Subject: plug-in AC power supply for our 1U switch

We make a network switch that also powers phones and cameras over their data cables. It has two power bays, and we need a plug-in mains supply that staff can change while the switch runs. We expect to use 100,000 a year.

Each module turns 100 to 240 V, 50/60 Hz, into 715 W of isolated DC, between 50 and 57 V at any load. Two modules share the load, and either must carry on alone. A module should ride through 10 ms without mains. Safety is to IEC 62368-1, with at most 0.1 ohm from the inlet's earth pin to the case.

The bay is fixed: 83 mm wide and 40.6 high. Seen from the front, and measured from the bay's centreline, the module's face and its underside:
- Our output connector takes a gold card edge 1.6 thick and 30 wide, centred 20 to the right, underside 5 up, tip 270 back.
- A keyway 39 to the right, centred 18 up, takes a tongue 1 thick and 18 high. It must be found before the contacts touch.
- The right wall has a hole for a catch 8 long and 12 high, centred 10 back and 29 up.
- Spring fingers press on the top just behind the face and need bare, rustproof metal.

Nothing may stand more than 50 mm in front of the face. The limit on mass is 1.5 kg. Air comes from inside the switch at up to 40 °C; the module moves it itself and lets it out at the front, at most 25 K warmer. A 5 mm rod must not enter at the front.

The inlet is IEC 60320 C16. Our plug is 19 mm high on a 7.5 mm cord, and a tug on the cord must not unplug it. Staff unplug, release the module with a thumb (20 N at most) and pull it out without tools. It must bear a pull of 200 N, a 50 N lean on whatever they pull by, and a 60 N push on the inlet. Lights show mains and output.

---

**What the bay leaves me**

The bay fixes the section. I take 82.5 x 40, which leaves 0.25 on each side and 0.6 in height. Labels on top use 0.1 of that height. The output card edge must end 270 behind the face, so I make the case 260 long and let the board stand out by 10.

At about 91% efficiency, 715 W costs 715 / 0.91 - 715, or about 70 W of heat. A hard-switched converter at 85% would lose 126 W and need nearly twice the air. I therefore choose a boost stage that holds about 390 V, followed by a resonant half bridge. Half of 390 V over a 21:6 transformer gives 56 V. The input current at 100 V is 786 W / 100 V = 7.9 A, within the inlet's 10 A.

For an 18 K rise, 70 W needs 70 / (1.13 x 1005 x 18) = 3.4 l/s. In this height that means a 40 x 40 x 28 fan. At the front it would sit beside an inlet flange 31 wide. Those two take 71 of the 82.5, and the latch needs another 6, so the lamps would have to crowd in above the plug. I put the fan at the rear left, with the card edge at the rear right. The fan fills the full height, so both floor and cover are cut away for it.

**Air along the left, tall parts on the right**

The hot semiconductors stand in the fan's stream on two lengths of one finned aluminium extrusion, 88 and 30 long. The long one takes the bridge, boost and half-bridge parts: 14 + 8 + 3 + 5 = 30 W. It sits on the mains side's ground, so it is live. Its fins end 1.45 from the steel wall, and its screw heads under the board are 1.6 from the floor. Neither gap will do for mains in bare air, so a 0.4 polycarbonate film lines the floor and walls, and another lines the cover.

The air would rather take the open lane to the right of the sink. A flap of the roof film hangs across that lane and sends the air through the fins. In case the air fails, a bimetal cut-out is screwed to the long sink beside the bridge. It opens at 120 °C and takes the 15 V supply from the drivers of both stages.

The transformers stand on long bobbins. Each row of pads lies 4 or more from the ferrite, so the path from mains to output over the core is at least 8. The 30 mm bulk capacitor lies down, because only 32.2 is free between board and roof film.

**A case that opens upward**

An extruded tube would be stiff, but seven screws hold the board from above, and nobody can reach them inside a tube. I use a folded tray with a lid instead. The tray is 1.0 galvanised steel and the cover 0.8. The tray's walls stand 1.8 inside the full width, which leaves room for the cover's skirts and the panel's flange. An embossed rib on each wall comes out to 82.5, so the ribs guide the module and the cover's skirts stay 1 clear of that width. The right wall runs on at the rear as the key, whose tip is at 274, 4 ahead of the card edge.

At 100,000 a year the sheet parts come from progressive dies. That asks for one thickness per part, reliefs at flange ends, and threads in drawn collars in place of nuts.

The front panel is 1.0 steel, zinc plated and powder coated, with bare flanges. Its vents are hexagons 3.4 across flats with webs of 1.0. A plug's push would bend the face inward at the bottom, so its foot bears on the front edge of the tray's floor. The bay's spring fingers would soon scrape through the top flange's thin zinc, so a 0.3 stainless strip clips over it.

**Coming out with one hand**

I could fold the handle from the panel's own sheet. In simple bending, a 50 N lean at the middle of the front edge puts 25 N x 47 mm on each arm. At 5 high, its section modulus is about 5.6 mm³. That is 210 MPa, and the panel's mild steel yields at about 200. So the handle is a separate piece in S355, 1.0 thick: a shelf 41 deep with raised edges, a folded front lip and a window for the fingers. Its edges run back as two arms, each with two screws into the tray. Arms 5 high would also twist, and I estimate their first yield near 33 N. So they are 9.5 high where they pass the panel, and the bends of its flanges start above them. The edges rise to that height only behind the cord. Stress from twisting falls as the arm's section gets longer, and stress from bending falls faster. First yield should thus come no earlier than 33 x (4.15 + 8.5) / (4.15 + 4) = 51 N. In the panel's mild steel that would be 51 x 200 / 355 = 29 N, so the deeper arms need S355 too.

For the latch, a sliding bolt would need a guide and a coil spring. A riveted leaf of hardened stainless, 0.8 thick, does it in one piece and fits behind the panel's flange. Its catch stands out 2.8. Treated as a cantilever 22.5 wide with the thumb 70 from the root, its stiffness is 3 x 200,000 x 0.96 / 70³ = 1.7 N/mm. Sinking the catch flush takes about 4.6 mm and 8 N, plus the preload. The edge of the panel's window stops it at about 6 mm of thumb travel. A moulded button is pressed on the leaf's barbed end.

A wire bail over the plug would have to fit the plug's whole shape, and I know only its height. I hold the cord instead, with three moulded hooks on the shelf that face opposite ways. Headroom under the side hooks is 8.6. Ribs and gussets push a 7.5 cord about 3 aside, so friction takes the tug. The right hook is kept low, and the 19 high plug passes 0.2 above it.

**Bought parts and order of assembly**

Inlet, fan, lamps, magnetics, semiconductors, thermal cut-out and fasteners are bought. The earth lead has its own M4 stud with two toothed washers.

Standoffs and stud are pressed into the tray, then the earth lug, film and fan go in. The tested board is lowered ahead of its place, slid back 12 so that its card edge passes the rear wall, and dropped 2.7 onto the standoffs. The slot in that wall is 5.6 high for this. The panel follows from the front, with latch, strip, inlet and lamps already on it. The handle comes from below with the cord hooks staked on, and the cover closes the top.

**Checks against the brief**

- Bay, card edge, keyway, C16 inlet and bare stainless under the spring fingers: met. The section is 82.5 x 40.1 over the labels, in 83 x 40.6. The card edge is 1.6 x 30, centred 20 right, with its underside 5 up, and ends at 270. The key is 1 x 18, centred 38.95 right and 18 up. Besides the catch, only the thumb button is wider, 42.8 to the right of the centreline, and it stays ahead of the face.
- Latch hole: met. The catch is 8 long and 12 high, centred 10 back and 29 up.
- Reach in front of the face: met, 41 against 50.
- Mass: met, about 1.2 kg against 1.5.
- Rod at the front: met. The vents are 3.4 across flats. The widest gap is beside the latch leaf, 40.25 - 35 - 0.8 = 4.45, and it is the same with the latch pressed.
- Thumb force: about 8 N to release and 10 N at the stop, before preload; to be tested against 20 N.
- Pull of 200 N: to be tested. I estimate first yield near 205 N, so there is no real margin. The part that yields first must be strengthened before release.
- Lean of 50 N: to be tested. I estimate first yield near 51 N, so there is no real margin here either. Near a corner one arm takes more than half and yields sooner, so the handle needs thicker or stronger steel.
- Plug push of 60 N: estimated at 110 MPa in a panel with full side bends. The handle's arms leave the lower right bend only 3.2 high, and the stress there may be higher; to be worked out for the panel as drawn, then tested.
- Cord: 7.5 fits under the hooks. The holding force is to be tested, and 0.2 under the plug is tight. I must ask for the plug's tolerance, and lower the hook if needed.
- Air: 25 K needs 2.5 l/s and I expect about 5.6; to be tested. The bridge is the hottest part, at an estimated 112 °C with 40 °C air, and it gets hotter quickly if the flow drops. A stopped fan or blocked vents could so start a fire, which is why the thermal cut-out works without the firmware. Its 120 °C is only 8 above the bridge's estimate, so it isn't shown to stay closed in normal running. The sink's temperature and the cut-out's tolerance must be settled, and both cases tested.
- Ride-through: 750 W for 10 ms takes 7.5 J. The 470 µF capacitor holds 36 J and falls to about 347 V, which the resonant stage must make up. To be tested.
- 715 W at 50 to 57 V from 100 to 240 V mains, sharing, and carrying on alone: the output is to droop with load so that two modules share, and a blocking device, not drawn, is to keep a dead one off the bus. To be tested, and the control board's firmware is still to be written.
- IEC 62368-1: to be tested, with insulation and the 0.1 ohm earth path checked on every unit.
- Lights: both lamps are fitted and wired to the control board; to be tested with its firmware.
- Tool-free removal: met. No screw holds the module in the bay, and 4.6 of the thumb's 6 mm sinks the catch.

design.py (build123d, millimetres) builds the pieces and their assembly, and ends with product, the parts list, where each made piece names the folder of its shop programs. Its other words: bodies: what moves as one, the first standing still; joins: how the copies of a body hold; joints: a tree, each at 0 in the pose drawn; flexible: thin and springy; stops: copies that meet at the end of a range; cables: drawn only; order: each copy with the way it comes from, and how far; show: about six seconds of the product at work; set: formed after fitting; part_of: the larger machine; limbs: a latch, tab or flap that bends as part of its piece; yearly: how many are made in a year; spec: the ratings, loads, sizes and flows of such a product; tools: tool points with their payload. Part 1 of 2:

FILE: design.py
"""Hot-swap 715 W AC power supply for a network switch. The panel's face is y = 0; the fan is at the rear."""
from math import atan, degrees, hypot, radians, sin, tan
from build123d import *

# Case
WIDTH, HEIGHT, LENGTH = 82.5, 40, 260  # it slides in a bay of 83 x 40.6
SHEET, BASE_R, PANEL_R, COVER_T, COVER_R = 1, 1, 0.5, 0.8, 0.8
HALF = WIDTH / 2
CASE_X = HALF - SHEET  # outside of the cover, inside of the panel's flanges
WALL_X = CASE_X - COVER_T  # outside of the base's walls
FLOOR_X, FLOOR_Y, CORNER = 36.8, SHEET, 1.5  # the panel's foot bears on the floor's edge
COVER_Y = 17.3
SKIRT_Z, SHORT_SKIRT_Z, SKIRT_Y = 27, 36.5, 76
FAN, FAN_DEPTH, FAN_HOLES = 40, 28, 32  # fan 40 x 40 x 28, four holes on a 32 square
FAN_X, FAN_Y, FAN_Z = FAN / 2 - CASE_X, LENGTH - SHEET - FAN_DEPTH, HEIGHT / 2
NOTCH_X, NOTCH_Y = 0, FAN_Y - 0.3  # the cover is cut away for the fan; so is the floor
WALL_Z, REAR_X, REAR_FOOT_X, REAR_Z, REAR_RELIEF = 38, 38.2, 1.5, 38.3, 3
BACKING_X, REAR_SCREW = 36, (7, 32.5)  # the cover's rear lip is screwed to the rear wall beside the fan
COVER_END = LENGTH - COVER_R
WALL_Y, LOW_WALL_Z = 26.5, (26.5, 13)  # the handle's arms end before the walls' bends
LEFT_WALL_Y, JOGGLE = 30.2, 20  # a joggle takes the left wall out to its cheek, with no seam
WALLS = [(-WALL_X, LEFT_WALL_Y, NOTCH_Y, WALL_Z), (CASE_X, WALL_Y, SKIRT_Y - 1.2, LOW_WALL_Z[1]),  # x, from y, to y, height
         (WALL_X, SKIRT_Y, LENGTH - REAR_RELIEF, WALL_Z)]
RIBS, RIB_Z, RIB_W, RIB_H = {-1: (38, 224), 1: (89, 251)}, 15, 4, HALF - WALL_X  # guide ribs at the full width: from y, to y
CHEEK_Y, CHEEK_Z = 2.5, 2.2  # the front walls run on as cheeks, which take panel and handle
CHEEKS = [(-1, 15.5, 36), (1, WALL_Y, LOW_WALL_Z[1])]  # side, to y, height
GUARD_Z, GUARD_PITCH, GUARD_HEX, FAN_SCREW_D = 0.3, 6, 5, 4.2  # fan guard
GUARD_D = 37
KEY_Z, KEY_W, KEY_L, KEY_NOSE = 18, 18, 14, 3  # the key finds its slot in the bay 4 before the card edge arrives
CARD_X, CARD_W, CARD_L, CARD_NOSE, CARD_SLOT, CARD_SLOT_Z = 20, 30, 10, 1.5, (31, 5.6), 6.7  # output card edge
TOP_SCREW = (29, 22)
PANEL_SCREWS = [(-1, 9, 18), (-1, 9, 30), (1, 32, 9.5), (1, 62, 9.5)]  # side, y, z
HANDLE_SCREWS = [(side, y, 8.5) for side in (-1, 1) for y in (11.5, 21.5)]
SKIRT_SCREWS = [(-1, 54, 32.5), (-1, 188, 32.5), (1, 100, 32.5), (1, 245, 32.5)]
CSK_D, CSK_HOLE, CSK_SUNK, CSK_HEAD, COLLAR_H, M3 = 5.7, 4.7, 0.05, 0.55, 1.1, 3
STANDOFFS, STANDOFF_D = [(-31.5, 10), (31.5, 36), (-32.5, 37), (32.5, 111), (-31.5, 159), (31.5, 209), (18, 246)], 4.2
EARTH, STUD_D = (24, 12), 4

# Front panel
STRIP_T = 0.3
FACE_X, TOP_Z, TOP_Y = CASE_X - PANEL_R, HEIGHT - STRIP_T, 15.7
FOOT_X, FOOT_Z = 35, 1.3
SLOT, SLOT_PITCH, SLOT_YS = (10, 2), 21.4, (3.6, 13)
FLANGE_Z, BEND_Z, FLANGE_TOP, FLANGE_Y = 5.3, 9.8, 39, {-1: 14.5, 1: SKIRT_Y + 8}  # the right flange laps over wall and skirt
EAR_ROOM = (5.7, WALL_Y, 13.3)  # from y, to y, height of the flanges' notch for the handle
WINDOW_X, WINDOW_Z = 35, (13, 26.3)  # the latch leaf comes through here
FLANGE_BENDS = [(-1, BEND_Z, 37.5), (1, BEND_Z, WINDOW_Z[0]), (1, WINDOW_Z[1], 33.6)]
TONGUE_W, TONGUE_Y, JOGGLE_DROP = 9, 27, COVER_T - STRIP_T  # takes the top screw
HEX, HEX_PITCH, HEX_X, HEX_Z, HEX_COLUMNS, HEX_ROWS = 3.4, 4.4, -38, 4.8, 18, 8
VENT_X = 38.7  # the outermost hexagons are cut short, clear of the bends
LAMP_XS, LAMP_Y, LAMP_Z, LAMP_HOLE, LAMP_LAND = (-29.3, -7.3), 3.6, 31.3, 4.5, (9.2, 7.4)
COATED = SHEET + 0.15  # the face with zinc and powder on both sides: what the snap-in parts grip
INLET_X, INLET_Z, INLET_HOLE = 17, 22.5, (27.4, 19.8)
STRIP_X, STRIP_Y = 40, (3.4, 16.5)
CLIP_W, CLIP_LEG, CLIP_R, CLIP_ANGLE, CLIP_RELIEF = 5, 3.5, 0.5, 181, (0.6, 1.3)  # the tips pinch the flange

# Handle
HANDLE_R, SHELF_Y, RIM_Z, RIM_R = 0.8, -41, (4.4, 9.5), 2.5  # the rim rises behind the cord's lane
LIP_W, LIP_Z, LIP_Y = 74, 4.6, -37.2
FINGER, FINGER_AT, FINGER_R = (55, 16.5), (-7, -13.95), 1.5
ARM_X, ARM_Y, EAR_Y, EAR_Z, EAR_R = FLOOR_X + 0.3, -0.2, (7, 26), 13, 1.2  # two arms run on beside the floor

# Latch
LEAF_T, LEAF_R, LEAF_Z, LEAF_Y, LEAF_ROOT, LEAF_CRANK = 0.8, 2, (13.5, 36), (2.5, 69), 57, 15  # behind the panel
RIVET_Y, RIVET_ZS, RIVET_HOLE, DIMPLE_D, DIMPLE_H = 63, (19.3, 30.2), 2.6, 5.4, 1.5  # dimples sink the rivets' heads
CATCH_Y, CATCH_Z, CATCH_L, CATCH_W, CATCH_H = 6, 29, 12, 8, 3.8
CATCH_WINDOW = (CATCH_W + 1, CATCH_L + 1)
BUTTON_X, BUTTON_Y, BUTTON_Z, BUTTON_H, BUTTON_WALL = (32, 42.2), (-20, -6.2), 18.1, 12.3, 1.5
NECK_Z = (23.5, 25.5)  # the leaf's upper edge at the button and at the panel
BLADE_W, BLADE_SLOT, BARB = 7.6, 1, 0.3  # the leaf's end in the button
BUTTON_RIB, BUTTON_RIB_Y, GRIP_PITCH, GRIP_R = 0.9, -15, 3.7, 0.6
LATCH_ANGLE = round(degrees(atan((CASE_X - LEAF_T - WINDOW_X) / LEAF_ROOT)), 1)

# Cord retainer
RETAINER_X, RETAINER_W, RETAINER_Y, RETAINER_T = -6.6, 54, (-36.9, -22), 1.9
HOOK_PITCH, HOOK_T, SIDE_HOOK_W, MID_HOOK_W = 21.6, 2, (8.4, 7.2), (12.2, 10.8)
HOOK_H, MID_HOOK_H = 11.8, 13  # a moulded C15 plug, 19 high, passes over the right hook
LANE_Y, LANE_DEPTH, LEAD_IN = (-34.2, -23.5), 0.7, (2.5, 0.9)  # a sunk lane and bevelled tips let in cords to 8.4 across
SIDE_TIP_Y, MID_TIP_Y, MID_BACK_Y, GUSSET_Y, GUSSET_W = -33.2, -22.4, -35.2, -28.6, 10.6
MID_BACK_T, MID_RIB_Y, MID_RIB_T, MID_RIB_PITCH = 2.6, -31.2, 1.4, 5.5  # two ribs in the middle hook bend the cord aside
PEG_X, PEG_YS, PEG_D, PEG_HOLE, PEG_HEAD = 14.5, (-34, -26), 2.6, 2.8, 4.2  # staked flush under the handle
DRAFT = 1

# Labels: width, length, middle
LABEL_T = 0.1
RATING_LABEL, SERIAL_LABEL, CODE_LABEL = (52, 80, (-10.3, 190)), (10.5, 24, (22.3, 164)), (51.4, 3.6, (-4.8, -2.6))

# Inside
BOARD_T, BOARD_Z, BOARD_X, BOARD_Y = 1.6, 5, 37, (5, 229, 258)
BOARD_TOP, BOARD_STEP = BOARD_Z + BOARD_T, (2, 30)  # the step clears the inlet and the earth stud
LINER_T, LINER_R, LINER_Z, LINER_LAP, LINER_HOLE, LINER_WALLS = 0.4, 0.8, 37.6, 2, 5.5, ((-1, LEFT_WALL_Y), (1, LEAF_Y[1] + 1.5))
ROOF_X, ROOF_Y, ROOF_Z = 37.8, (60, BOARD_Y[1]), HEIGHT - COVER_T - LINER_T
BAFFLE_X, BAFFLE_Y, BAFFLE_H, BAFFLE_SLIT = (-1, 37), 78, 27, 2  # a flap of the roof liner, which drives the air through the fins
SINK_X, SINK_W, SPINE, FIN, FIN_GAP, SCREW_GAP = -19, 18, 4, 1, 2.2, 3.4
FIN_GAPS = [FIN_GAP] * 4 + [SCREW_GAP] + [FIN_GAP] * 3  # the wide one takes the screws' tips
SINK_FOOT, SINK_RELIEF, EAVES = 3, 1.5, 14  # the foot stands back from the pads; the top three fins also reach over the semiconductors
SINKS = {"primary": (64, 88), "secondary": (198, 30)}  # from y, length
SINK_FOOT_X, SINK_FOOT_END, DEVICE_HOLE_Z = -10, 6, SINK_FOOT + 4 * (FIN_GAP + FIN) + SCREW_GAP / 2
CONTROL_X, CONTROL_Y, CONTROL_SIZE, HEADER_AT, HEADER_PITCH = 1.9, 211, (46, 27), (27, 4), 2.54
LEAD_D, LEAD_HOLE, LEAD_L = 1, 1.3, 3.2
LEADS = {  # pin 1, 2, ... of each package
    "bridge": [(2.6, y) for y in (7.62, 2.54, -2.54, -7.62)],
    "transistor": [(2.8, -2.54), (6.8, 0), (2.8, 2.54)],
    "diode": [(2.8, -2.54), (2.8, 2.54)],
    "line choke": [(-7.5, -5), (-7.5, 5), (7.5, -5), (7.5, 5)],
    "boost choke": [(9.5, 0), (-9.5, 0)],
    "capacitor": [(-5, -25.5), (5, -25.5)],
    "transformer": [(x, -15) for x in (-12, -4)] + [(x, 15) for x in (-12, -4, 4, 12)],
    "header": [(row * HEADER_PITCH, (i - 3.5) * HEADER_PITCH) for i in range(8) for row in (0, 1)],
    "bias transformer": [(x, -10.5) for x in (-6, -1, 3.6, 6.4)] + [(x, 10.5) for x in (-3, 3)]}
CORES = {"transformer": (36, 20, 23), "bias transformer": (17.5, 10, 14)}  # each row of pads lies 4 or more from the ferrite
PARTS = {  # package, x, y, turn
    "L1": ("line choke", -15.5, 39, 0), "L2": ("line choke", 9, 53, -90), "L3": ("boost choke", 13.5, 105, 0),
    "C6": ("capacitor", 21.5, 143, 0), "T1": ("transformer", 18, 185, 0), "T2": ("bias transformer", -12.5, 185, 0),
    "D1": ("bridge", SINK_X, 77, 0), "S1": ("diode", SINK_X, 95, 0),  # S1 is the thermal cut-out, in a body like a diode's
    "Q1": ("transistor", SINK_X, 107.5, 0), "D2": ("diode", SINK_X, 120, 0),
    "Q2": ("transistor", SINK_X, 132.5, 0), "Q3": ("transistor", SINK_X, 145, 0),
    "D3": ("diode", SINK_X, 205, 0), "D4": ("diode", SINK_X, 219, 0),
    "J3": ("header", CONTROL_X + BOARD_T + HEADER_PITCH / 2, CONTROL_Y + HEADER_AT[0], 0)}
TAB_T = {"bridge": 3.5, "transistor": 2.7, "diode": 2.7}  # of the packages that are screwed to a sink
MAINS_PADS, MAINS_HOLE = [(-5, 9.5), (-5, 17.3)], 1.7
FAN_PADS, LAMP_PADS = [[(35 + pitch * i, z) for i in range(4)] for pitch, z in ((2.5, 12.5), (2, 20))]  # two unlike plugs on the control board

# IEC 60320 C16: recess 24.25 x 16.3, pins 2 x 4, 14 apart, earth 4 off and 3 longer
RECESS, RECESS_DEPTH, PIN_PITCH, EARTH_OFFSET, PIN_L, EARTH_L = (24.25, 16.3), 17, 14, 4, 12, 15
INLET_FLANGE, INLET_PROUD, INLET_BACK, TERMINAL_L = (31, 23.6), 2.5, 16.5, 6

UP, DOWN = (Align.CENTER, Align.CENTER, Align.MIN), (Align.CENTER, Align.CENTER, Align.MAX)


def folded(points, t, r):
    """Section of a sheet, from the corners of its middle line."""
    with BuildSketch() as section:
        with BuildLine():
            FilletPolyline(*points, radius=r + t / 2)
        trace(line_width=t)
    return section.sketch


def span(u0, u1, v0, v1, r=0):
    """A rectangle from its edges."""
    shape = RectangleRounded(abs(u1 - u0), abs(v1 - v0), r, mode=Mode.PRIVATE) if r else Rectangle(abs(u1 - u0), abs(v1 - v0), mode=Mode.PRIVATE)
    return Pos((u0 + u1) / 2, (v0 + v1) / 2) * shape


def on_side(side, x, y, z):
    """A place on a side wall; its z axis points outward."""
    return Location((side * x, y, z), (0, side * 90, 0))


def on_rear(y, x, z):
    return Location((x, y, z), (-90, 0, 0))


def on_board(ref):
    _, x, y, turn = PARTS[ref]
    return Location((x, y, BOARD_TOP), (0, 0, turn))


def fan_holes():
    return [(FAN_X + i * FAN_HOLES / 2, FAN_Z + j * FAN_HOLES / 2) for i in (-1, 1) for j in (-1, 1)]


def guard_holes():
    """Hexagons, cut short at the fan's bore."""
    cells = [((i + j / 2) * GUARD_PITCH, j * GUARD_PITCH * sin(radians(60))) for i in range(-6, 7) for j in range(-3, 4)]
    with BuildSketch() as guard:
        with Locations(*[(FAN_X + x, FAN_Z + z) for x, z in cells if hypot(x, z) < GUARD_D / 2]):
            RegularPolygon(GUARD_HEX / 2, 6, major_radius=False, rotation=30)
        with Locations((FAN_X, FAN_Z)):
            RegularPolygon(GUARD_D / 2, 12, major_radius=False, rotation=15, mode=Mode.INTERSECT)
    return list(guard.faces())


def key_outline():
    """In y and z."""
    tip, w = LENGTH + KEY_L, KEY_W / 2
    edge = [(LENGTH, w), (tip - KEY_NOSE, w), (tip, w - KEY_NOSE)]
    return [(y, KEY_Z - w) for y, w in edge] + [(y, KEY_Z + w) for y, w in reversed(edge)]


def cheek_joggle():
    """In x and y: the middle line of the left wall, where it steps out to its cheek."""
    x = SHEET / 2 - CASE_X
    return [(x, CHEEK_Y), (x, WALL_Y), (x + COVER_T, WALL_Y + COVER_T / tan(radians(JOGGLE))), (x + COVER_T, LEFT_WALL_Y)]


def slot_places():
    return [((i - 1.5) * SLOT_PITCH, y) for y in SLOT_YS for i in range(4)]


def peg_places():
    return [(side * PEG_X, y) for side in (-1, 1) for y in PEG_YS]


def sink_feet(name):
    start, length = SINKS[name]
    return [(SINK_X + SINK_FOOT_X, start + y) for y in (SINK_FOOT_END, length - SINK_FOOT_END)]


def sink_devices(name):
    start, length = SINKS[name]
    return [ref for ref, (package, _, y, _) in PARTS.items() if package in TAB_T and start < y < start + length]


def honeycomb():
    """The vents: hexagons, cut short round the lamps, the inlet and the latch window."""
    cells = [(HEX_X + (i + (j + 1) % 2 / 2) * HEX_PITCH, HEX_Z + j * HEX_PITCH * sin(radians(60))) for i in range(HEX_COLUMNS) for j in range(HEX_ROWS)]
    with BuildSketch() as vents:
        with Locations(*cells):
            RegularPolygon(HEX / 2, 6, major_radius=False, rotation=30)
        add(span(-VENT_X, VENT_X, 0, HEIGHT), mode=Mode.INTERSECT)
        with Locations(*[(x, LAMP_Z) for x in LAMP_XS]):
            Rectangle(*LAMP_LAND, mode=Mode.SUBTRACT)
        with Locations((INLET_X, INLET_Z)):
            Rectangle(INLET_FLANGE[0], INLET_HOLE[1] + 2 * SHEET, mode=Mode.SUBTRACT)
        add(span(INLET_X + INLET_FLANGE[0] / 2, HALF, 0, WINDOW_Z[1] + SHEET), mode=Mode.SUBTRACT)
        add(span(INLET_X - INLET_FLANGE[0] / 2, WINDOW_X - SHEET, LAMP_Z - HEX / 2, HEIGHT), mode=Mode.SUBTRACT)
    wide = [f for f in vents.faces() if min(f.bounding_box().size.X, f.bounding_box().size.Y) > 1.2 * SHEET]
    return sorted(wide, key=lambda f: (round(f.center().Y), f.center().X))


def make_base():
    mid, foot = SHEET / 2, LENGTH - REAR_RELIEF
    with BuildPart() as base:
        with BuildSketch() as floor:
            add(span(-FLOOR_X, FLOOR_X, FLOOR_Y, NOTCH_Y))
            chamfer(floor.vertices().group_by(Axis.Y)[0], CORNER)  # clear of the roots of the handle's arms
            add(span(NOTCH_X, FLOOR_X, NOTCH_Y, foot))
        extrude(amount=SHEET)
        for x, y0, y1, height in WALLS:
            side = x / abs(x)
            with BuildSketch(Plane.XZ.offset(-y0)):
                add(folded([(side * FLOOR_X, mid), (x - side * mid, mid), (x - side * mid, height)], SHEET, BASE_R))
            extrude(amount=y0 - y1)
        for side, y, height in CHEEKS:
            with BuildSketch(Plane.YZ.offset(side * (CASE_X - mid))):
                add(span(CHEEK_Y, y, CHEEK_Z, height))
            extrude(amount=mid, both=True)
        with BuildSketch(Plane.XY.offset(CHEEK_Z)):
            add(folded(cheek_joggle(), SHEET, BASE_R))
        extrude(amount=LOW_WALL_Z[0] - CHEEK_Z)
        for side, (y0, y1) in RIBS.items():
            for x, mode in ((WALL_X, Mode.ADD), (WALL_X - SHEET, Mode.SUBTRACT)):
                with BuildSketch(on_side(side, x, (y0 + y1) / 2, RIB_Z)):
                    RectangleRounded(RIB_W + 2 * RIB_H, y1 - y0 + 2 * RIB_H, CORNER + RIB_H)
                extrude(amount=RIB_H, taper=45, mode=mode)
        with BuildSketch(Plane.YZ.offset(WALL_X - SHEET)):  # the right wall runs on to the key
            add(span(foot, LENGTH, REAR_RELIEF, WALL_Z))
            Polygon(*key_outline(), align=None)
        extrude(amount=SHEET)
        with BuildSketch(Plane.YZ.offset(REAR_FOOT_X)):  # rear wall
            add(folded([(foot, mid), (LENGTH - mid, mid), (LENGTH - mid, REAR_RELIEF)], SHEET, BASE_R))
        extrude(amount=FLOOR_X - REAR_FOOT_X)
        with BuildSketch(Plane.XZ.offset(-LENGTH)):
            add(span(-CASE_X, REAR_X, REAR_RELIEF, REAR_Z))
            add(span(-CASE_X, NOTCH_X, GUARD_Z, HEIGHT - GUARD_Z))
            with Locations((CARD_X, CARD_SLOT_Z)):
                Rectangle(*CARD_SLOT, mode=Mode.SUBTRACT)
            add(guard_holes(), mode=Mode.SUBTRACT)
            with Locations(*fan_holes()):
                Circle(FAN_SCREW_D / 2, mode=Mode.SUBTRACT)
        extrude(amount=SHEET)
        with Locations(*[on_side(s, CASE_X, y, z) for s, y, z in PANEL_SCREWS + HANDLE_SCREWS], *[on_side(s, WALL_X, y, z) for s, y, z in SKIRT_SCREWS],
                       on_rear(LENGTH, *REAR_SCREW)):
            Cylinder((M3 + SHEET) / 2, SHEET + COLLAR_H, align=DOWN)  # tapped collars, as high as the sheet gives
            Hole(M3 / 2, SHEET + COLLAR_H)
        with Locations(*STANDOFFS):
            Hole(STANDOFF_D / 2, SHEET)
        with Locations(EARTH):
            Hole(STUD_D / 2, SHEET)
    return base.part


def make_cover():
    x, z = CASE_X - COVER_T / 2, HEIGHT - COVER_T / 2
    with BuildPart() as cover:
        with BuildSketch(Plane.XZ.offset(-COVER_Y)):
            add(folded([(-x, SKIRT_Z), (-x, z), (x, z), (x, SKIRT_Z)], COVER_T, COVER_R))
        extrude(amount=COVER_Y - COVER_END)
        with BuildSketch(Plane.YZ.offset(NOTCH_X)):
            y = LENGTH + COVER_T / 2
            add(folded([(COVER_END - 1, z), (y, z), (y, SKIRT_Z)], COVER_T, COVER_R))
        extrude(amount=BACKING_X - NOTCH_X)
        with BuildSketch():  # over the fan
            add(span(-HALF, NOTCH_X, NOTCH_Y, LENGTH))
        extrude(amount=HEIGHT, mode=Mode.SUBTRACT)
        with BuildSketch(Plane.YZ):  # room for the latch leaf
            add(span(0, SKIRT_Y, 0, SHORT_SKIRT_Z))
        extrude(amount=HALF, mode=Mode.SUBTRACT)
        with Locations(Location((*TOP_SCREW, HEIGHT)), *[on_side(s, CASE_X, y, z) for s, y, z in SKIRT_SCREWS], on_rear(LENGTH + COVER_T, *REAR_SCREW)):
            CounterSinkHole(CSK_HOLE / 2, CSK_D / 2, COVER_T, 90)
    return cover.part


def joggle():
    """The middle line of the tongue, where it steps down under the cover."""
    z, y = TOP_Z - SHEET / 2, TOP_Y + (PANEL_R + SHEET / 2) * tan(radians(JOGGLE / 2))
    return [(TOP_Y - 1, z), (y, z), (y + JOGGLE_DROP / tan(radians(JOGGLE)), z - JOGGLE_DROP), (TONGUE_Y, z - JOGGLE_DROP)]

def make_front_panel():
    mid, bend = SHEET / 2, SHEET + PANEL_R
    with BuildPart() as panel:
        with BuildSketch(Plane.YZ):  # top flange and face
            add(folded([(TOP_Y, TOP_Z - mid), (mid, TOP_Z - mid), (mid, FOOT_Z)], SHEET, PANEL_R))
        extrude(amount=FACE_X, both=True)
        with BuildSketch():  # the foot stands between the handle's floor and the base's
            add(span(-FOOT_X, FOOT_X, 0, SHEET))
        extrude(amount=FOOT_Z)
        with BuildSketch(Plane.YZ.offset(TOP_SCREW[0])):
            add(folded(joggle(), SHEET, PANEL_R))
        extrude(amount=TONGUE_W / 2, both=True)
        for side, z0, z1 in FLANGE_BENDS:
            with BuildSketch(Plane.XY.offset(z0)):
                add(folded([(side * (FACE_X - 1), mid), (side * (HALF - mid), mid), (side * (HALF - mid), bend + 1)], SHEET, PANEL_R))
            extrude(amount=z1 - z0)
        for side, y in FLANGE_Y.items():
            with BuildSketch(Plane.YZ.offset(side * (HALF - mid))) as flange:
                add(span(bend, y, FLANGE_Z, FLANGE_TOP))
                add(span(0, EAR_ROOM[1], 0, BEND_Z), mode=Mode.SUBTRACT)  # the handle's arms pass below
                add(span(*EAR_ROOM[:2], 0, EAR_ROOM[2]), mode=Mode.SUBTRACT)
                fillet(flange.vertices().group_by(Axis.X)[-1], CORNER)
                if side > 0:  # the catch stands through this window
                    with Locations((CATCH_Y + CATCH_W / 2, CATCH_Z)):
                        Rectangle(*CATCH_WINDOW, mode=Mode.SUBTRACT)
            extrude(amount=mid, both=True)
        with BuildSketch(Plane.XZ):
            add(honeycomb())
            add(span(WINDOW_X, HALF, *WINDOW_Z))
            with Locations((INLET_X, INLET_Z)):
                Rectangle(*INLET_HOLE)
            with Locations(*[(x, LAMP_Z) for x in LAMP_XS]):
                Circle(LAMP_HOLE / 2)
        extrude(amount=-SHEET, mode=Mode.SUBTRACT)
        with BuildSketch(Plane.XY.offset(TOP_Z)):
            with Locations(*slot_places()):
                Rectangle(*SLOT)
        extrude(amount=-SHEET, mode=Mode.SUBTRACT)
        with Locations((*TOP_SCREW, HEIGHT - COVER_T)):
            Cylinder((M3 + SHEET) / 2, SHEET + COLLAR_H, align=DOWN)
            Hole(M3 / 2, SHEET + COLLAR_H)
        with Locations(*[on_side(s, HALF, y, z) for s, y, z in PANEL_SCREWS]):
            CounterSinkHole(CSK_HOLE / 2, CSK_D / 2, SHEET, 90)
        for x, mode in ((CASE_X, Mode.ADD), (HALF, Mode.SUBTRACT)):
            with Locations(*[on_side(1, x, RIVET_Y, z) for z in RIVET_ZS]):
                Cone(DIMPLE_D / 2, DIMPLE_D / 2 + DIMPLE_H, DIMPLE_H, align=DOWN, mode=mode)
        with Locations(*[on_side(1, HALF - DIMPLE_H, RIVET_Y, z) for z in RIVET_ZS]):
            Hole(RIVET_HOLE / 2, SHEET)
    return panel.part


def rim_outline():
    """In y and z: a raised edge of the handle with its ear, as corners and their radii."""
    front, bend = SHELF_Y + HANDLE_R + SHEET, HANDLE_R + SHEET
    return {(front, bend): 0, (front, RIM_Z[0]): RIM_R, (LANE_Y[1], RIM_Z[0]): 0, (0, RIM_Z[1]): 0, (EAR_Y[0], RIM_Z[1]): EAR_R,
            (EAR_Y[0], EAR_Z): EAR_R, (EAR_Y[1], EAR_Z): EAR_R, (EAR_Y[1], bend): 0}


def make_handle():
    mid, bend = SHEET / 2, SHEET + HANDLE_R
    with BuildPart() as handle:
        with BuildSketch(Plane.XZ.offset(-EAR_Y[1])):  # shelf
            add(folded([(mid - HALF, bend + 0.5), (mid - HALF, mid), (HALF - mid, mid), (HALF - mid, bend + 0.5)], SHEET, HANDLE_R))
            add(span(-HALF, HALF, 0, bend), mode=Mode.INTERSECT)
        extrude(amount=EAR_Y[1] - SHELF_Y - bend)
        with BuildSketch(*[Plane.YZ.offset(side * (HALF - mid)) for side in (-1, 1)]) as rim:
            Polygon(*reversed(rim_outline()), align=None)
            for corner, r in rim_outline().items():
                if r:
                    fillet(rim.vertices().sort_by_distance(corner)[0], r)
        extrude(amount=mid, both=True)
        with BuildSketch(Plane.YZ):  # front lip
            add(folded([(LIP_Y, mid), (SHELF_Y + mid, mid), (SHELF_Y + mid, LIP_Z - mid), (LIP_Y, LIP_Z - mid)], SHEET, HANDLE_R))
        extrude(amount=LIP_W / 2, both=True)
        with BuildSketch():
            add(span(-ARM_X, ARM_X, ARM_Y, LENGTH, CORNER))
            with Locations(FINGER_AT):
                RectangleRounded(*FINGER, FINGER_R)
        extrude(amount=SHEET, mode=Mode.SUBTRACT)
        with Locations(*[on_side(s, HALF, y, z) for s, y, z in HANDLE_SCREWS]):
            CounterSinkHole(CSK_HOLE / 2, CSK_D / 2, SHEET, 90)
        with Locations(*[Location((RETAINER_X + x, y, 0), (180, 0, 0)) for x, y in peg_places()]):
            CounterSinkHole(PEG_HOLE / 2, PEG_HEAD / 2, SHEET, 90)
    return handle.part


def make_shield_strip():
    """Bare band on the panel's top flange, on which the bay's spring fingers bear; three clips grip the flange's rear edge."""
    with BuildPart() as strip:
        with BuildSketch() as band:
            add(span(-STRIP_X, STRIP_X, *STRIP_Y))
            fillet(band.vertices().group_by(Axis.Y)[-1], CORNER)
            with Locations(*slot_places()):
                Rectangle(*SLOT, mode=Mode.SUBTRACT)
            with Locations((0, STRIP_Y[1])), GridLocations(SLOT_PITCH, 0, 3, 1):
                Rectangle(CLIP_W + 2 * CLIP_RELIEF[0], 2 * CLIP_RELIEF[1], mode=Mode.SUBTRACT)
        extrude(amount=STRIP_T)
        with BuildSketch(*[Plane.YZ.offset(i * SLOT_PITCH) for i in (-1, 0, 1)]):
            with BuildLine():
                top = Line((TOP_Y - CLIP_LEG, STRIP_T / 2), (TOP_Y, STRIP_T / 2))
                curl = JernArc(top @ 1, top % 1, CLIP_R + STRIP_T / 2, -CLIP_ANGLE)
                PolarLine(curl @ 1, CLIP_LEG, direction=curl % 1)
            trace(line_width=STRIP_T)
        extrude(amount=CLIP_W / 2, both=True)
    return strip.part


def leaf_outline():
    """In y and z: the leaf, its neck, and the blade, whose barbs catch behind the button's rear wall and rib."""
    shoulder, tip, w = BUTTON_Y[1] + 0.2, BUTTON_Y[0] + BUTTON_WALL + 0.5, BLADE_W / 2
    barbs = (BUTTON_Y[1] - BUTTON_WALL - 0.2, BUTTON_RIB_Y - BUTTON_RIB / 2 - 0.2)
    edge = [(shoulder, w), (barbs[0], w), (barbs[0], w + BARB), (barbs[0] - 3, w), (barbs[1], w), (barbs[1], w + BARB), (tip, w - BARB)]
    return ([(shoulder, LEAF_Z[0]), (LEAF_Y[1], LEAF_Z[0]), (LEAF_Y[1], LEAF_Z[1]), (LEAF_Y[0], LEAF_Z[1]),
             (LEAF_Y[0], NECK_Z[1]), (0, NECK_Z[1]), (shoulder, NECK_Z[0])]
            + [(y, BUTTON_Z + w) for y, w in edge] + [(y, BUTTON_Z - w) for y, w in reversed(edge)])


def leaf_line():
    """The leaf's middle line: cranked from the dimples out to the flange."""
    mid = LEAF_T / 2
    return [(BUTTON_Y[0], mid), (LEAF_ROOT - DIMPLE_H / tan(radians(LEAF_CRANK)), mid), (LEAF_ROOT, mid - DIMPLE_H), (LEAF_Y[1], mid - DIMPLE_H)]


def make_latch_leaf():
    """Lies in the xy plane: x is the product's y, y its z, and the catch rises outward."""
    with BuildPart() as hood:
        Wedge(CATCH_L, CATCH_H, CATCH_W, CATCH_H, 0, CATCH_L - CATCH_H, 0, rotation=(90, 90, 0), align=(Align.CENTER, Align.MIN, Align.MIN))
    with BuildPart() as leaf:
        with BuildSketch(Plane.XZ):
            add(folded(leaf_line(), LEAF_T, LEAF_R))
        extrude(amount=-HEIGHT)
        with BuildSketch() as flat:
            Polygon(*leaf_outline(), align=None)
            fillet(flat.vertices().group_by(Axis.Y)[-1] + flat.vertices().group_by(Axis.X)[-1].sort_by(Axis.Y)[:1], CORNER)
            with Locations(*[(RIVET_Y, z) for z in RIVET_ZS]):
                Circle(RIVET_HOLE / 2, mode=Mode.SUBTRACT)
        extrude(amount=DIMPLE_H + LEAF_T, both=True, mode=Mode.INTERSECT)
        with Locations((CATCH_Y, CATCH_Z, LEAF_T)):
            add(hood.part)
        with Locations((CATCH_Y, CATCH_Z, 0)):
            add(hood.part, mode=Mode.SUBTRACT)
    return leaf.part


def button_pockets():
    """Two cores from the inner side, down to the leaf's outer face."""
    h = BUTTON_H / 2 - BUTTON_WALL
    with BuildPart() as cores:
        with BuildSketch(Plane.YZ.offset(BUTTON_X[0])):
            add(span(BUTTON_Y[0] + BUTTON_WALL, BUTTON_RIB_Y - BUTTON_RIB / 2, -h, h, 0.6))
            add(span(BUTTON_RIB_Y + BUTTON_RIB / 2, BUTTON_Y[1] - BUTTON_WALL, -h, h, 0.6))
        extrude(amount=CASE_X - BUTTON_X[0], taper=DRAFT / 2)
        fillet(cores.edges().group_by(Axis.X)[-1], 0.4)
    return cores.part


def button_slot():
    with BuildPart() as slot:
        with BuildSketch(Plane.XZ.offset(-BUTTON_Y[1])):
            add(span(CASE_X - BLADE_SLOT, CASE_X, -BLADE_W / 2 - 0.05, BLADE_W / 2 + 0.05))
        extrude(amount=BUTTON_Y[1] - BUTTON_RIB_Y + 1)
    return slot.part


def make_latch_button():
    with BuildPart() as button:
        with BuildSketch(Plane.YZ.offset(BUTTON_X[0])) as side:
            add(span(*BUTTON_Y, -BUTTON_H / 2, BUTTON_H / 2))
            fillet(side.vertices().group_by(Axis.X)[0], 1)
        extrude(amount=BUTTON_X[1] - BUTTON_X[0], taper=DRAFT / 2)
        fillet(button.faces().sort_by(Axis.X)[-1].edges(), 0.4)
        with Locations((BUTTON_X[1], sum(BUTTON_Y) / 2)), GridLocations(0, GRIP_PITCH, 1, 3):
            Cylinder(GRIP_R, BUTTON_H - 2)
        add(button_pockets(), mode=Mode.SUBTRACT)
        add(button_slot(), mode=Mode.SUBTRACT)
    return button.part


def hook_plan(x, root, tip, widths):
    """The outline of a hook, seen from above."""
    return [(x - widths[0] / 2, root), (x - widths[1] / 2, tip), (x + widths[1] / 2, tip), (x + widths[0] / 2, root)]


def hook_cores():
    """The room under each hook, open downward through the plate."""
    under, mid_under, post = HOOK_H - HOOK_T, MID_HOOK_H - HOOK_T, RETAINER_Y[1] - HOOK_T - 0.2
    with BuildPart() as cores:
        with BuildSketch():
            for x in (-HOOK_PITCH, HOOK_PITCH):
                Polygon(*hook_plan(x, post, SIDE_TIP_Y - 0.6, [w + 0.4 for w in SIDE_HOOK_W]), align=None)
        extrude(amount=under + LEAD_IN[1], taper=DRAFT)
        with BuildSketch(Plane.YZ):
            Polygon((SIDE_TIP_Y, under + LEAD_IN[1]), (SIDE_TIP_Y + LEAD_IN[0], under), (0, under), (0, HOOK_H), align=None)
        extrude(amount=RETAINER_W, both=True, mode=Mode.SUBTRACT)
        fillet(cores.edges().filter_by(Axis.X).filter_by_position(Axis.Z, 1, HOOK_H).group_by(Axis.Y)[-1], 0.8)
        with BuildSketch():
            Polygon(*hook_plan(0, MID_TIP_Y + 0.6, MID_BACK_Y + MID_BACK_T, [w + 0.6 for w in MID_HOOK_W]), align=None)
        extrude(amount=mid_under, taper=DRAFT)
        fillet(cores.faces().sort_by(Axis.Z)[-1].edges().sort_by(Axis.Y)[0], 3)
        with BuildSketch(Plane.XY.offset(mid_under)), Locations((0, MID_RIB_Y)), GridLocations(MID_RIB_PITCH, 0, 2, 1):
            Rectangle(MID_RIB_T, MID_RIB_Y - MID_BACK_Y, align=(Align.CENTER, Align.MAX))
        extrude(amount=-mid_under, taper=DRAFT / 2, mode=Mode.SUBTRACT)
    return cores.part


def make_cord_retainer(peg_length=None):
    """With its pegs staked; given a length, they are straight, as moulded."""
    with BuildPart() as retainer:
        with BuildSketch():
            add(span(-RETAINER_W / 2, RETAINER_W / 2, *RETAINER_Y))
        extrude(amount=RETAINER_T, taper=DRAFT)
        with BuildSketch(Plane.XY.offset(RETAINER_T)):
            add(span(-RETAINER_W, RETAINER_W, *LANE_Y))
        extrude(amount=-LANE_DEPTH, taper=45, mode=Mode.SUBTRACT)
        for x in (-HOOK_PITCH, HOOK_PITCH):  # side hooks: post at the rear, arm to the front
            with BuildPart() as hook:
                with BuildSketch():
                    Polygon(*hook_plan(x, RETAINER_Y[1], SIDE_TIP_Y, SIDE_HOOK_W), align=None)
                extrude(amount=HOOK_H, taper=DRAFT)
                fillet(hook.faces().sort_by(Axis.Z)[-1].edges(), 0.9)
            with BuildPart():  # a gusset on each side of the post
                with BuildSketch():
                    add(span(x - GUSSET_W / 2, x + GUSSET_W / 2, GUSSET_Y, RETAINER_Y[1]))
                extrude(amount=HOOK_H - HOOK_T, taper=DRAFT / 2)
                split(bisect_by=Plane((0, GUSSET_Y, RETAINER_T), z_dir=(0, HOOK_H - HOOK_T - RETAINER_T, GUSSET_Y - RETAINER_Y[1] + HOOK_T)))
        with BuildPart() as hook:  # middle hook: round back at the front, arm to the rear
            with BuildSketch():
                Polygon(*hook_plan(0, MID_TIP_Y, MID_BACK_Y, MID_HOOK_W), align=None)
            extrude(amount=MID_HOOK_H, taper=DRAFT)
            fillet(hook.faces().sort_by(Axis.Z)[-1].edges().sort_by(Axis.Y)[0], 3 + HOOK_T)
        add(hook_cores(), mode=Mode.SUBTRACT)
        with Locations(*peg_places()):
            Cylinder(PEG_D / 2, peg_length or SHEET, align=DOWN)
            if not peg_length:
                with Locations((0, 0, -SHEET)):
                    Cone(PEG_HEAD / 2, PEG_HOLE / 2, (PEG_HEAD - PEG_HOLE) / 2, align=UP)
    return retainer.part


def label_corner(size):
    return min(1.5, size[1] / 6)


def make_label(size):
    with BuildPart() as label:
        with BuildSketch():
            RectangleRounded(size[0], size[1], label_corner(size))
        extrude(amount=LABEL_T)
    return label.part


def make_liner():  # self-adhesive insulating film
    x, mid = WALL_X - SHEET - LINER_T / 2, LINER_T / 2
    with BuildPart() as liner:
        with BuildSketch():
            add(span(-FLOOR_X, FLOOR_X, BOARD_Y[0] - LINER_LAP, BOARD_Y[1]))
            add(span(BOARD_STEP[0] + LINER_LAP, FLOOR_X, 0, BOARD_STEP[1] - LINER_LAP), mode=Mode.SUBTRACT)
        extrude(amount=LINER_T)
        for side, y in LINER_WALLS:
            with BuildSketch(Plane.XZ.offset(-y)):
                add(folded([(side * FLOOR_X, mid), (side * x, mid), (side * x, LINER_Z)], LINER_T, LINER_R))
            extrude(amount=y - BOARD_Y[1])
        with Locations(*STANDOFFS[:-1], *[on_side(s, WALL_X - SHEET, y, z - SHEET) for s, y, z in SKIRT_SCREWS]):
            Hole(LINER_HOLE / 2, LINER_T)
    return liner.part


def roof_outline():
    (front, rear), root, slit = ROOF_Y, BAFFLE_Y + LINER_T + LINER_R, BAFFLE_X[0] - BAFFLE_SLIT
    return [(-ROOF_X, front), (slit, front), (slit, root), (ROOF_X, root), (ROOF_X, rear), (-ROOF_X, rear)]


def make_roof_liner():  # the same film, stuck in the cover over the heat sinks and the tall live parts
    mid = LINER_T / 2
    with BuildPart() as roof:
        with BuildSketch():
            Polygon(*roof_outline(), align=None)
        extrude(amount=LINER_T)
        with BuildSketch(Plane.YZ.offset(BAFFLE_X[0])):
            add(folded([(ROOF_Y[1], mid), (BAFFLE_Y + mid, mid), (BAFFLE_Y + mid, -BAFFLE_H)], LINER_T, LINER_R))
        extrude(amount=BAFFLE_X[1] - BAFFLE_X[0])
    return roof.part


def board_outline():
    x, (front, left, rear), (step_x, step_y) = BOARD_X, BOARD_Y, BOARD_STEP
    a, b, tip = CARD_X - CARD_W / 2, CARD_X + CARD_W / 2, LENGTH + CARD_L
    return [(-x, front), (step_x, front), (step_x, step_y), (x, step_y), (x, rear), (b, rear), (b, tip - CARD_NOSE), (b - CARD_NOSE, tip),
            (a + CARD_NOSE, tip), (a, tip - CARD_NOSE), (a, rear), (1, rear), (1, left), (-x, left)]


def make_main_board():
    with BuildPart() as board:
        with BuildSketch() as outline:
            Polygon(*board_outline(), align=None)
            fillet(outline.vertices(), 1)
            with Locations(*STANDOFFS, *sink_feet("primary"), *sink_feet("secondary")):
                Circle(1.6, mode=Mode.SUBTRACT)
            with Locations(*MAINS_PADS):
                Circle(MAINS_HOLE / 2, mode=Mode.SUBTRACT)
            for package, x, y, turn in PARTS.values():
                with Locations(Location((x, y), turn)), Locations(*LEADS[package]):
                    Circle(LEAD_HOLE / 2, mode=Mode.SUBTRACT)
        extrude(amount=BOARD_T)
    return board.part


def make_control_board():  # its microcontroller needs firmware
    with BuildPart() as board:
        with BuildSketch():
            add(span(0, CONTROL_SIZE[0], 0, CONTROL_SIZE[1], 1))
            with Locations(HEADER_AT), Locations(*[(y, x) for x, y in LEADS["header"]]):
                Circle(LEAD_HOLE / 2, mode=Mode.SUBTRACT)
        extrude(amount=BOARD_T)
    return board.part


def sink_section():
    """In x and z, from the face that the semiconductors lie on."""
    tops = [SINK_FOOT + sum(FIN_GAPS[:i + 1]) + (i + 1) * FIN for i in range(len(FIN_GAPS))]
    with BuildSketch() as section:
        Polygon((-SINK_W, 0), (-SINK_RELIEF, 0), (0, SINK_FOOT), (0, tops[-1]), (-SPINE, tops[-1]), (-SPINE, SINK_FOOT), (-SINK_W, SINK_FOOT), align=None)
        for z in tops:
            add(span(-SINK_W, EAVES if z in tops[-3:] else 0, z - FIN, z))
        fillet(section.vertices(), 0.4)
    return section.sketch


def make_heat_sink(name):
    start, length = SINKS[name]
    with BuildPart() as sink:
        with BuildSketch(Plane.XZ):
            add(sink_section())
        extrude(amount=-length)
        with Locations(*[on_side(1, 0, PARTS[ref][2] - start, DEVICE_HOLE_Z) for ref in sink_devices(name)]):
            Hole(M3 / 2, SPINE + 1)
        with Locations(*[(SINK_FOOT_X, y - start) for _, y in sink_feet(name)]):
            Hole(M3 / 2, SINK_FOOT + 1)
    return sink.part


# Bought parts
def leads(package, height):
    with BuildPart() as pins:
        with Locations(*[(x, y, -LEAD_L) for x, y in LEADS[package]]):
            Cylinder(LEAD_D / 2, LEAD_L + height, align=UP)
    return pins.part


def make_semiconductor(package):  # GBU and fully moulded TO-220 bodies
    w, foot, top, t = (22, 3, 21.5, 3.5) if package == "bridge" else (10.2, 5, 20.8, 4.7)
    with BuildPart() as part:
        with BuildSketch(Plane.XZ):
            add(span(0, TAB_T[package], foot, top))
            add(span(0, t, foot, 14))
        extrude(amount=w / 2, both=True)
        with Locations(on_side(1, 0, 0, DEVICE_HOLE_Z)):
            Hole(1.6, t)
        add(leads(package, foot + 0.5))
        if package == "transistor":  # the drain lead is cranked forward for creepage
            with Locations((5.3, 0, foot + 0.3)):
                Box(4, LEAD_D, 0.6)
    return part.part


def make_choke(package, d, bore, w):  # a wound ring on its base plate
    with BuildPart() as choke:
        with Locations((0, 0, d / 2 + 0.5)):
            Cylinder(d / 2, w, rotation=(90, 0, 0))
            Cylinder(bore / 2, w, rotation=(90, 0, 0), mode=Mode.SUBTRACT)
        fillet(choke.edges().filter_by(GeomType.CIRCLE), (d - bore) / 6)
        Box(d - 4, w, 1.5, align=UP)
        add(leads(package, d / 4))
    return choke.part

def make_bulk_capacitor():
    d, length = 30, 45
    with BuildPart() as can:
        with Locations((0, 0, d / 2)):
            Cylinder(d / 2, length, rotation=(90, 0, 0))
        fillet(can.edges().filter_by(GeomType.CIRCLE), 1.5)
        Box(d / 3, length - 9, 1.2, align=UP)  # its bed of silicone adhesive, drawn with it
        add(leads("capacitor", d / 2))
        with Locations(*[(x, y + 1.5, d / 2) for x, y in LEADS["capacitor"]]):
            Box(LEAD_D, 4.2, LEAD_D)
    return can.part

def make_transformer(package):  # ferrite core round a taped winding, raised on the bobbin's long plastic base
    (w, length, h), base = CORES[package], 3
    with BuildPart() as transformer:
        Box(w - 2, 2 * LEADS[package][-1][1] + 3, base, align=UP)
        with Locations((0, 0, base + h / 2)):
            Box(w, length, h)
            Cylinder(0.4 * w, 0.7 * h)
        add(leads(package, 1))
    return transformer.part


def make_pin_header():  # right-angled; its two rows brace the control board against the push of the plugs
    with BuildPart() as header:
        with Locations((HEADER_PITCH / 2, 0)):
            Box(2 * HEADER_PITCH, len(LEADS["header"]) / 2 * HEADER_PITCH, HEADER_PITCH, align=UP)
        for x, y in LEADS["header"]:
            with Locations((x, y, HEADER_AT[1] + x + LEAD_D / 2)):
                Cylinder(LEAD_D / 2, HEADER_AT[1] + x + LEAD_D / 2 + LEAD_L, align=DOWN)
            with Locations(on_side(-1, -x, y, HEADER_AT[1] + x)):
                Cylinder(0.45, x + 4, align=UP)
    return header.part


def make_inlet():
    """Lies with its face toward +z; y is up."""
    w, h = RECESS
    with BuildPart() as inlet:
        with BuildSketch():
            RectangleRounded(*INLET_FLANGE, 1)
        extrude(amount=INLET_PROUD)
        fillet(inlet.faces().sort_by(Axis.Z)[-1].edges(), 0.5)
        Box(INLET_HOLE[0] - 0.2, INLET_HOLE[1] - 0.2, INLET_BACK, align=DOWN)
        with BuildSketch(Plane.YZ):  # snap ears
            ear = INLET_HOLE[1] / 2
            Polygon((-ear - 0.5, -COATED), (0.1 - ear, -6), (ear - 0.1, -6), (ear + 0.5, -COATED), align=None)
        extrude(amount=5, both=True)
        with BuildSketch(Plane.XY.offset(INLET_PROUD)) as recess:
            Rectangle(w, h)
            chamfer(recess.vertices().group_by(Axis.Y)[-1], 4.6)
            fillet(recess.vertices().group_by(Axis.Y)[0], 2)
            with Locations((0, -h / 2)):  # key ridge of the hot-condition inlet
                SlotOverall(9, 4, rotation=90, mode=Mode.SUBTRACT)
        extrude(amount=-RECESS_DEPTH, mode=Mode.SUBTRACT)
        with Locations(*[(x, y, -INLET_BACK) for x, y in pin_places()]):
            Box(2, 4, INLET_BACK + INLET_PROUD - RECESS_DEPTH, align=UP, mode=Mode.SUBTRACT)
    return inlet.part


def pin_places():
    """Seen from the front: live at the left, neutral at the right, earth above."""
    return [(-PIN_PITCH / 2, -EARTH_OFFSET / 2), (PIN_PITCH / 2, -EARTH_OFFSET / 2), (0, EARTH_OFFSET / 2)]


def make_inlet_pin(length):
    with BuildPart() as pin:
        with Locations((0, 0, -INLET_BACK)):
            Box(2, 4, INLET_BACK + INLET_PROUD - RECESS_DEPTH + length, align=UP)
            Box(0.8, 4.8, TERMINAL_L, align=DOWN)  # quick-connect tab 4.8 x 0.8
        chamfer(pin.faces().sort_by(Axis.Z)[-1].edges(), 0.6)
    return pin.part


def make_lamp_holder():
    with BuildPart() as holder:
        with BuildSketch(Plane.XZ):
            r = LAMP_HOLE / 2 - 0.1
            Polygon((1.5, 0.7), (1.5, -2.6), (1.9, -2.6), (1.9, -LAMP_Y), (1.6, -LAMP_Y), (1.9, -4.8), (r + 0.15, -4.8),
                    (r + 0.45, -COATED), (r, -COATED), (r, 0), (3.1, 0), (3.1, 0.5), (2.9, 0.7), align=None)
        revolve()
        with PolarLocations(0, 2, angular_range=180):  # four fingers, which catch panel and lamp
            Box(2 * LAMP_HOLE, 0.8, 5, align=DOWN, mode=Mode.SUBTRACT)
    return holder.part


def make_lamp():
    with BuildPart() as lamp:
        Cylinder(1.5, 5.16, align=UP)
        fillet(lamp.edges().group_by(Axis.Z)[-1], 1.49)
        Cylinder(1.9, 1, align=UP)
        with GridLocations(2.54, 0, 2, 1):
            Box(0.5, 0.5, 4, align=DOWN)
    return lamp.part


def make_fan_frame():
    """z runs with the air, from the inlet face."""
    with BuildPart() as frame:
        Cone(21.5, 24.5, FAN_DEPTH, align=UP)
        with BuildSketch(Plane.XY, Plane.XY.offset(FAN_DEPTH - 3)):
            Rectangle(FAN, FAN)
        extrude(amount=3)
        with GridLocations(FAN_HOLES, FAN_HOLES, 2, 2):
            Cylinder(3.4, FAN_DEPTH, align=UP)
        with BuildSketch():
            RectangleRounded(FAN, FAN, 2.5)
            Circle(19, mode=Mode.SUBTRACT)
            with GridLocations(FAN_HOLES, FAN_HOLES, 2, 2):
                Circle(3.3 / 2, mode=Mode.SUBTRACT)
        extrude(amount=FAN_DEPTH, mode=Mode.INTERSECT)
        with BuildSketch(Plane.XY.offset(FAN_DEPTH)):  # motor seat and struts
            Circle(10.5)
            with PolarLocations(14.8, 4, 45):
                Rectangle(9.5, 1.6)
        extrude(amount=-5)
        with Locations((0, 0, FAN_DEPTH)):
            Cylinder(4, 20, align=DOWN)
    return frame.part


def make_fan_impeller():
    with BuildPart() as impeller:
        with Locations((0, 0, 11)), PolarLocations(14, 5):
            Box(10, 0.9, 20, rotation=(40, 0, 0))
        Cylinder(18.4, FAN_DEPTH, align=UP, mode=Mode.INTERSECT)
        with Locations((0, 0, 1.5)):
            Cylinder(10.5, 21, align=UP)
        with Locations((0, 0, 7.95)):
            Cylinder(4.05, 20, align=UP, mode=Mode.SUBTRACT)
    return impeller.part


def cross_recess(d, depth):
    with BuildPart() as cross:
        Cone(d / 6, d / 2, depth, align=DOWN)
        with BuildSketch():
            Rectangle(d, d / 4)
            Rectangle(d / 4, d)
        extrude(amount=-depth, mode=Mode.INTERSECT)
    return cross.part


def make_case_screw():  # made to order: the undercut head ends 0.2 above the underside of the cover
    with BuildPart() as screw:
        Cone(CSK_D / 2 - CSK_SUNK - CSK_HEAD, CSK_D / 2 - CSK_SUNK, CSK_HEAD, align=DOWN)
        Cylinder(M3 / 2, 4, align=DOWN)
        add(cross_recess(2.8, 1.3), mode=Mode.SUBTRACT)
    return screw.part


def make_pan_screw(d, length, head, height):
    with BuildPart() as screw:
        Cylinder(head / 2, height, align=UP)
        fillet(screw.edges().group_by(Axis.Z)[-1], height / 2)
        Cylinder(d / 2, length, align=DOWN)
        with Locations((0, 0, height)):
            add(cross_recess(d, 0.7 * height), mode=Mode.SUBTRACT)
    return screw.part


def make_rivet():
    with BuildPart() as rivet:
        with BuildSketch(Plane.XZ):
            with BuildLine():
                grip = SHEET + LEAF_T
                Polyline((2.2, 0), (1.25, 0), (1.25, -grip), (2.2, -grip))
                TangentArc((0, 1.5), (2.2, 0), tangent=(1, 0))
                TangentArc((0, -grip - 1.5), (2.2, -grip), tangent=(1, 0))
                Line((0, 1.5), (0, -grip - 1.5))
            make_face()
        revolve()
    return rivet.part


def make_ring(d, bore, h):
    with BuildPart() as ring:
        Cylinder(d / 2, h, align=UP)
        if bore:
            Hole(bore / 2)
    return ring.part


def make_earth_lug():
    with BuildPart() as lug:
        Cylinder(4, 0.8, align=UP)
        with Locations((-6, 0)):
            Box(8, 3, 0.8, align=UP)
        with Locations((-10, 0, 1.8)):
            Cylinder(1.8, 5, rotation=(0, 90, 0))
        Hole(2.15)
    return lug.part


def make_nut():
    with BuildPart() as nut:
        with BuildSketch():
            RegularPolygon(3.5, 6, major_radius=False)
            Circle(STUD_D / 2, mode=Mode.SUBTRACT)
        extrude(amount=3.2)
    return nut.part


FORWARD = (90, 0, 0)  # turns a piece's z axis toward the front

if __name__ == "__main__":
    case_screw, short_screw, long_screw = make_case_screw(), make_pan_screw(M3, 6, 5.6, 2.4), make_pan_screw(M3, 8, 5.6, 2.4)
    transistor, diode, line_choke = make_semiconductor("transistor"), make_semiconductor("diode"), make_choke("line choke", 25, 9, 14)
    line_pin, holder, lamp, rivet = make_inlet_pin(PIN_L), make_lamp_holder(), make_lamp(), make_rivet()
    standoff, washer, fan_screw = make_ring(STANDOFF_D, M3, BOARD_Z), make_ring(8, 4.3, 0.5), make_pan_screw(3.9, 9.5, 7.4, 3.2)
    at_inlet, at_fan = Location((INLET_X, 0, INLET_Z), FORWARD), Location((FAN_X, FAN_Y + FAN_DEPTH, FAN_Z), FORWARD)
    assembly = Compound(children=[
        Location((0, 0, 0)) * make_base(),  # Base-1
        Location((0, 0, 0)) * make_cover(),  # Cover-1
        Location((0, 0, 0)) * make_front_panel(),  # Front panel-1
        Location((0, 0, 0)) * make_handle(),  # Handle-1
        Location((0, 0, TOP_Z)) * make_shield_strip(),  # Shield strip-1
        Location(Plane.YZ.offset(CASE_X - LEAF_T)) * make_latch_leaf(),  # Latch leaf-1
        Location((0, 0, BUTTON_Z)) * make_latch_button(),  # Latch button-1
        *[on_side(1, HALF - DIMPLE_H, RIVET_Y, z) * rivet for z in RIVET_ZS],  # Rivet
        Location((RETAINER_X, 0, SHEET)) * make_cord_retainer(),  # Cord retainer-1
        Location((*RATING_LABEL[2], HEIGHT)) * make_label(RATING_LABEL),  # Rating label-1
        Location((*SERIAL_LABEL[2], HEIGHT)) * make_label(SERIAL_LABEL),  # Serial label-1
        Location((*CODE_LABEL[2], SHEET)) * make_label(CODE_LABEL),  # Code label-1
        at_inlet * make_inlet(),  # Inlet-1
        *[at_inlet * Pos(*place) * line_pin for place in pin_places()[:2]],  # Inlet line pin
        at_inlet * Pos(*pin_places()[2]) * make_inlet_pin(EARTH_L),  # Inlet earth pin-1
        *[Location((x, 0, LAMP_Z), FORWARD) * holder for x in LAMP_XS],  # Lamp holder
        Location((LAMP_XS[0], LAMP_Y, LAMP_Z), FORWARD) * lamp,  # Mains lamp-1
        Location((LAMP_XS[1], LAMP_Y, LAMP_Z), FORWARD) * lamp,  # Output lamp-1
        at_fan * make_fan_frame(),  # Fan frame-1
        at_fan * make_fan_impeller(),  # Fan impeller-1
        *[on_rear(LENGTH, x, z) * fan_screw for x, z in fan_holes()],  # Fan screw
        Location((0, 0, SHEET)) * make_liner(),  # Liner-1
        Location((0, 0, ROOF_Z)) * make_roof_liner(),  # Roof liner-1
        *[Location((x, y, 0)) * standoff for x, y in STANDOFFS],  # Standoff
        Location((*EARTH, 0)) * make_ring(STUD_D, 0, 8),  # Earth stud-1
        *[Location((*EARTH, SHEET + z)) * washer for z in (0, 1.3)],  # Toothed washer
        Location((*EARTH, SHEET + 0.5)) * make_earth_lug(),  # Earth lug-1
        Location((*EARTH, SHEET + 1.8)) * make_nut(),  # Earth nut-1
        Location((0, 0, BOARD_Z)) * make_main_board(),  # Main board-1
        *[Location((x, y, BOARD_TOP)) * short_screw for x, y in STANDOFFS],  # Board screw
        Location((SINK_X, SINKS["primary"][0], BOARD_TOP)) * make_heat_sink("primary"),  # Primary heat sink-1
        Location((SINK_X, SINKS["secondary"][0], BOARD_TOP)) * make_heat_sink("secondary"),  # Secondary heat sink-1
        *[Location((x, y, BOARD_Z), (180, 0, 0)) * short_screw for name in SINKS for x, y in sink_feet(name)],  # Sink screw
        on_board("D1") * make_semiconductor("bridge"),  # Bridge rectifier-1
        on_board("S1") * diode,  # Thermal cut-out-1
        on_board("Q1") * transistor,  # Boost transistor-1
        on_board("D2") * diode,  # Boost diode-1
        *[on_board(ref) * transistor for ref in ("Q2", "Q3")],  # Half-bridge transistor
        *[on_board(ref) * diode for ref in ("D3", "D4")],  # Output rectifier
        *[on_board(ref) * on_side(1, TAB_T[PARTS[ref][0]], 0, DEVICE_HOLE_Z) * long_screw for name in SINKS for ref in sink_devices(name)],  # Device screw
        *[on_board(ref) * line_choke for ref in ("L1", "L2")],  # Line choke
        on_board("L3") * make_choke("boost choke", 30, 9, 17),  # Boost choke-1
        on_board("C6") * make_bulk_capacitor(),  # Bulk capacitor-1
        on_board("T1") * make_transformer("transformer"),  # Main transformer-1
        on_board("T2") * make_transformer("bias transformer"),  # Bias transformer-1
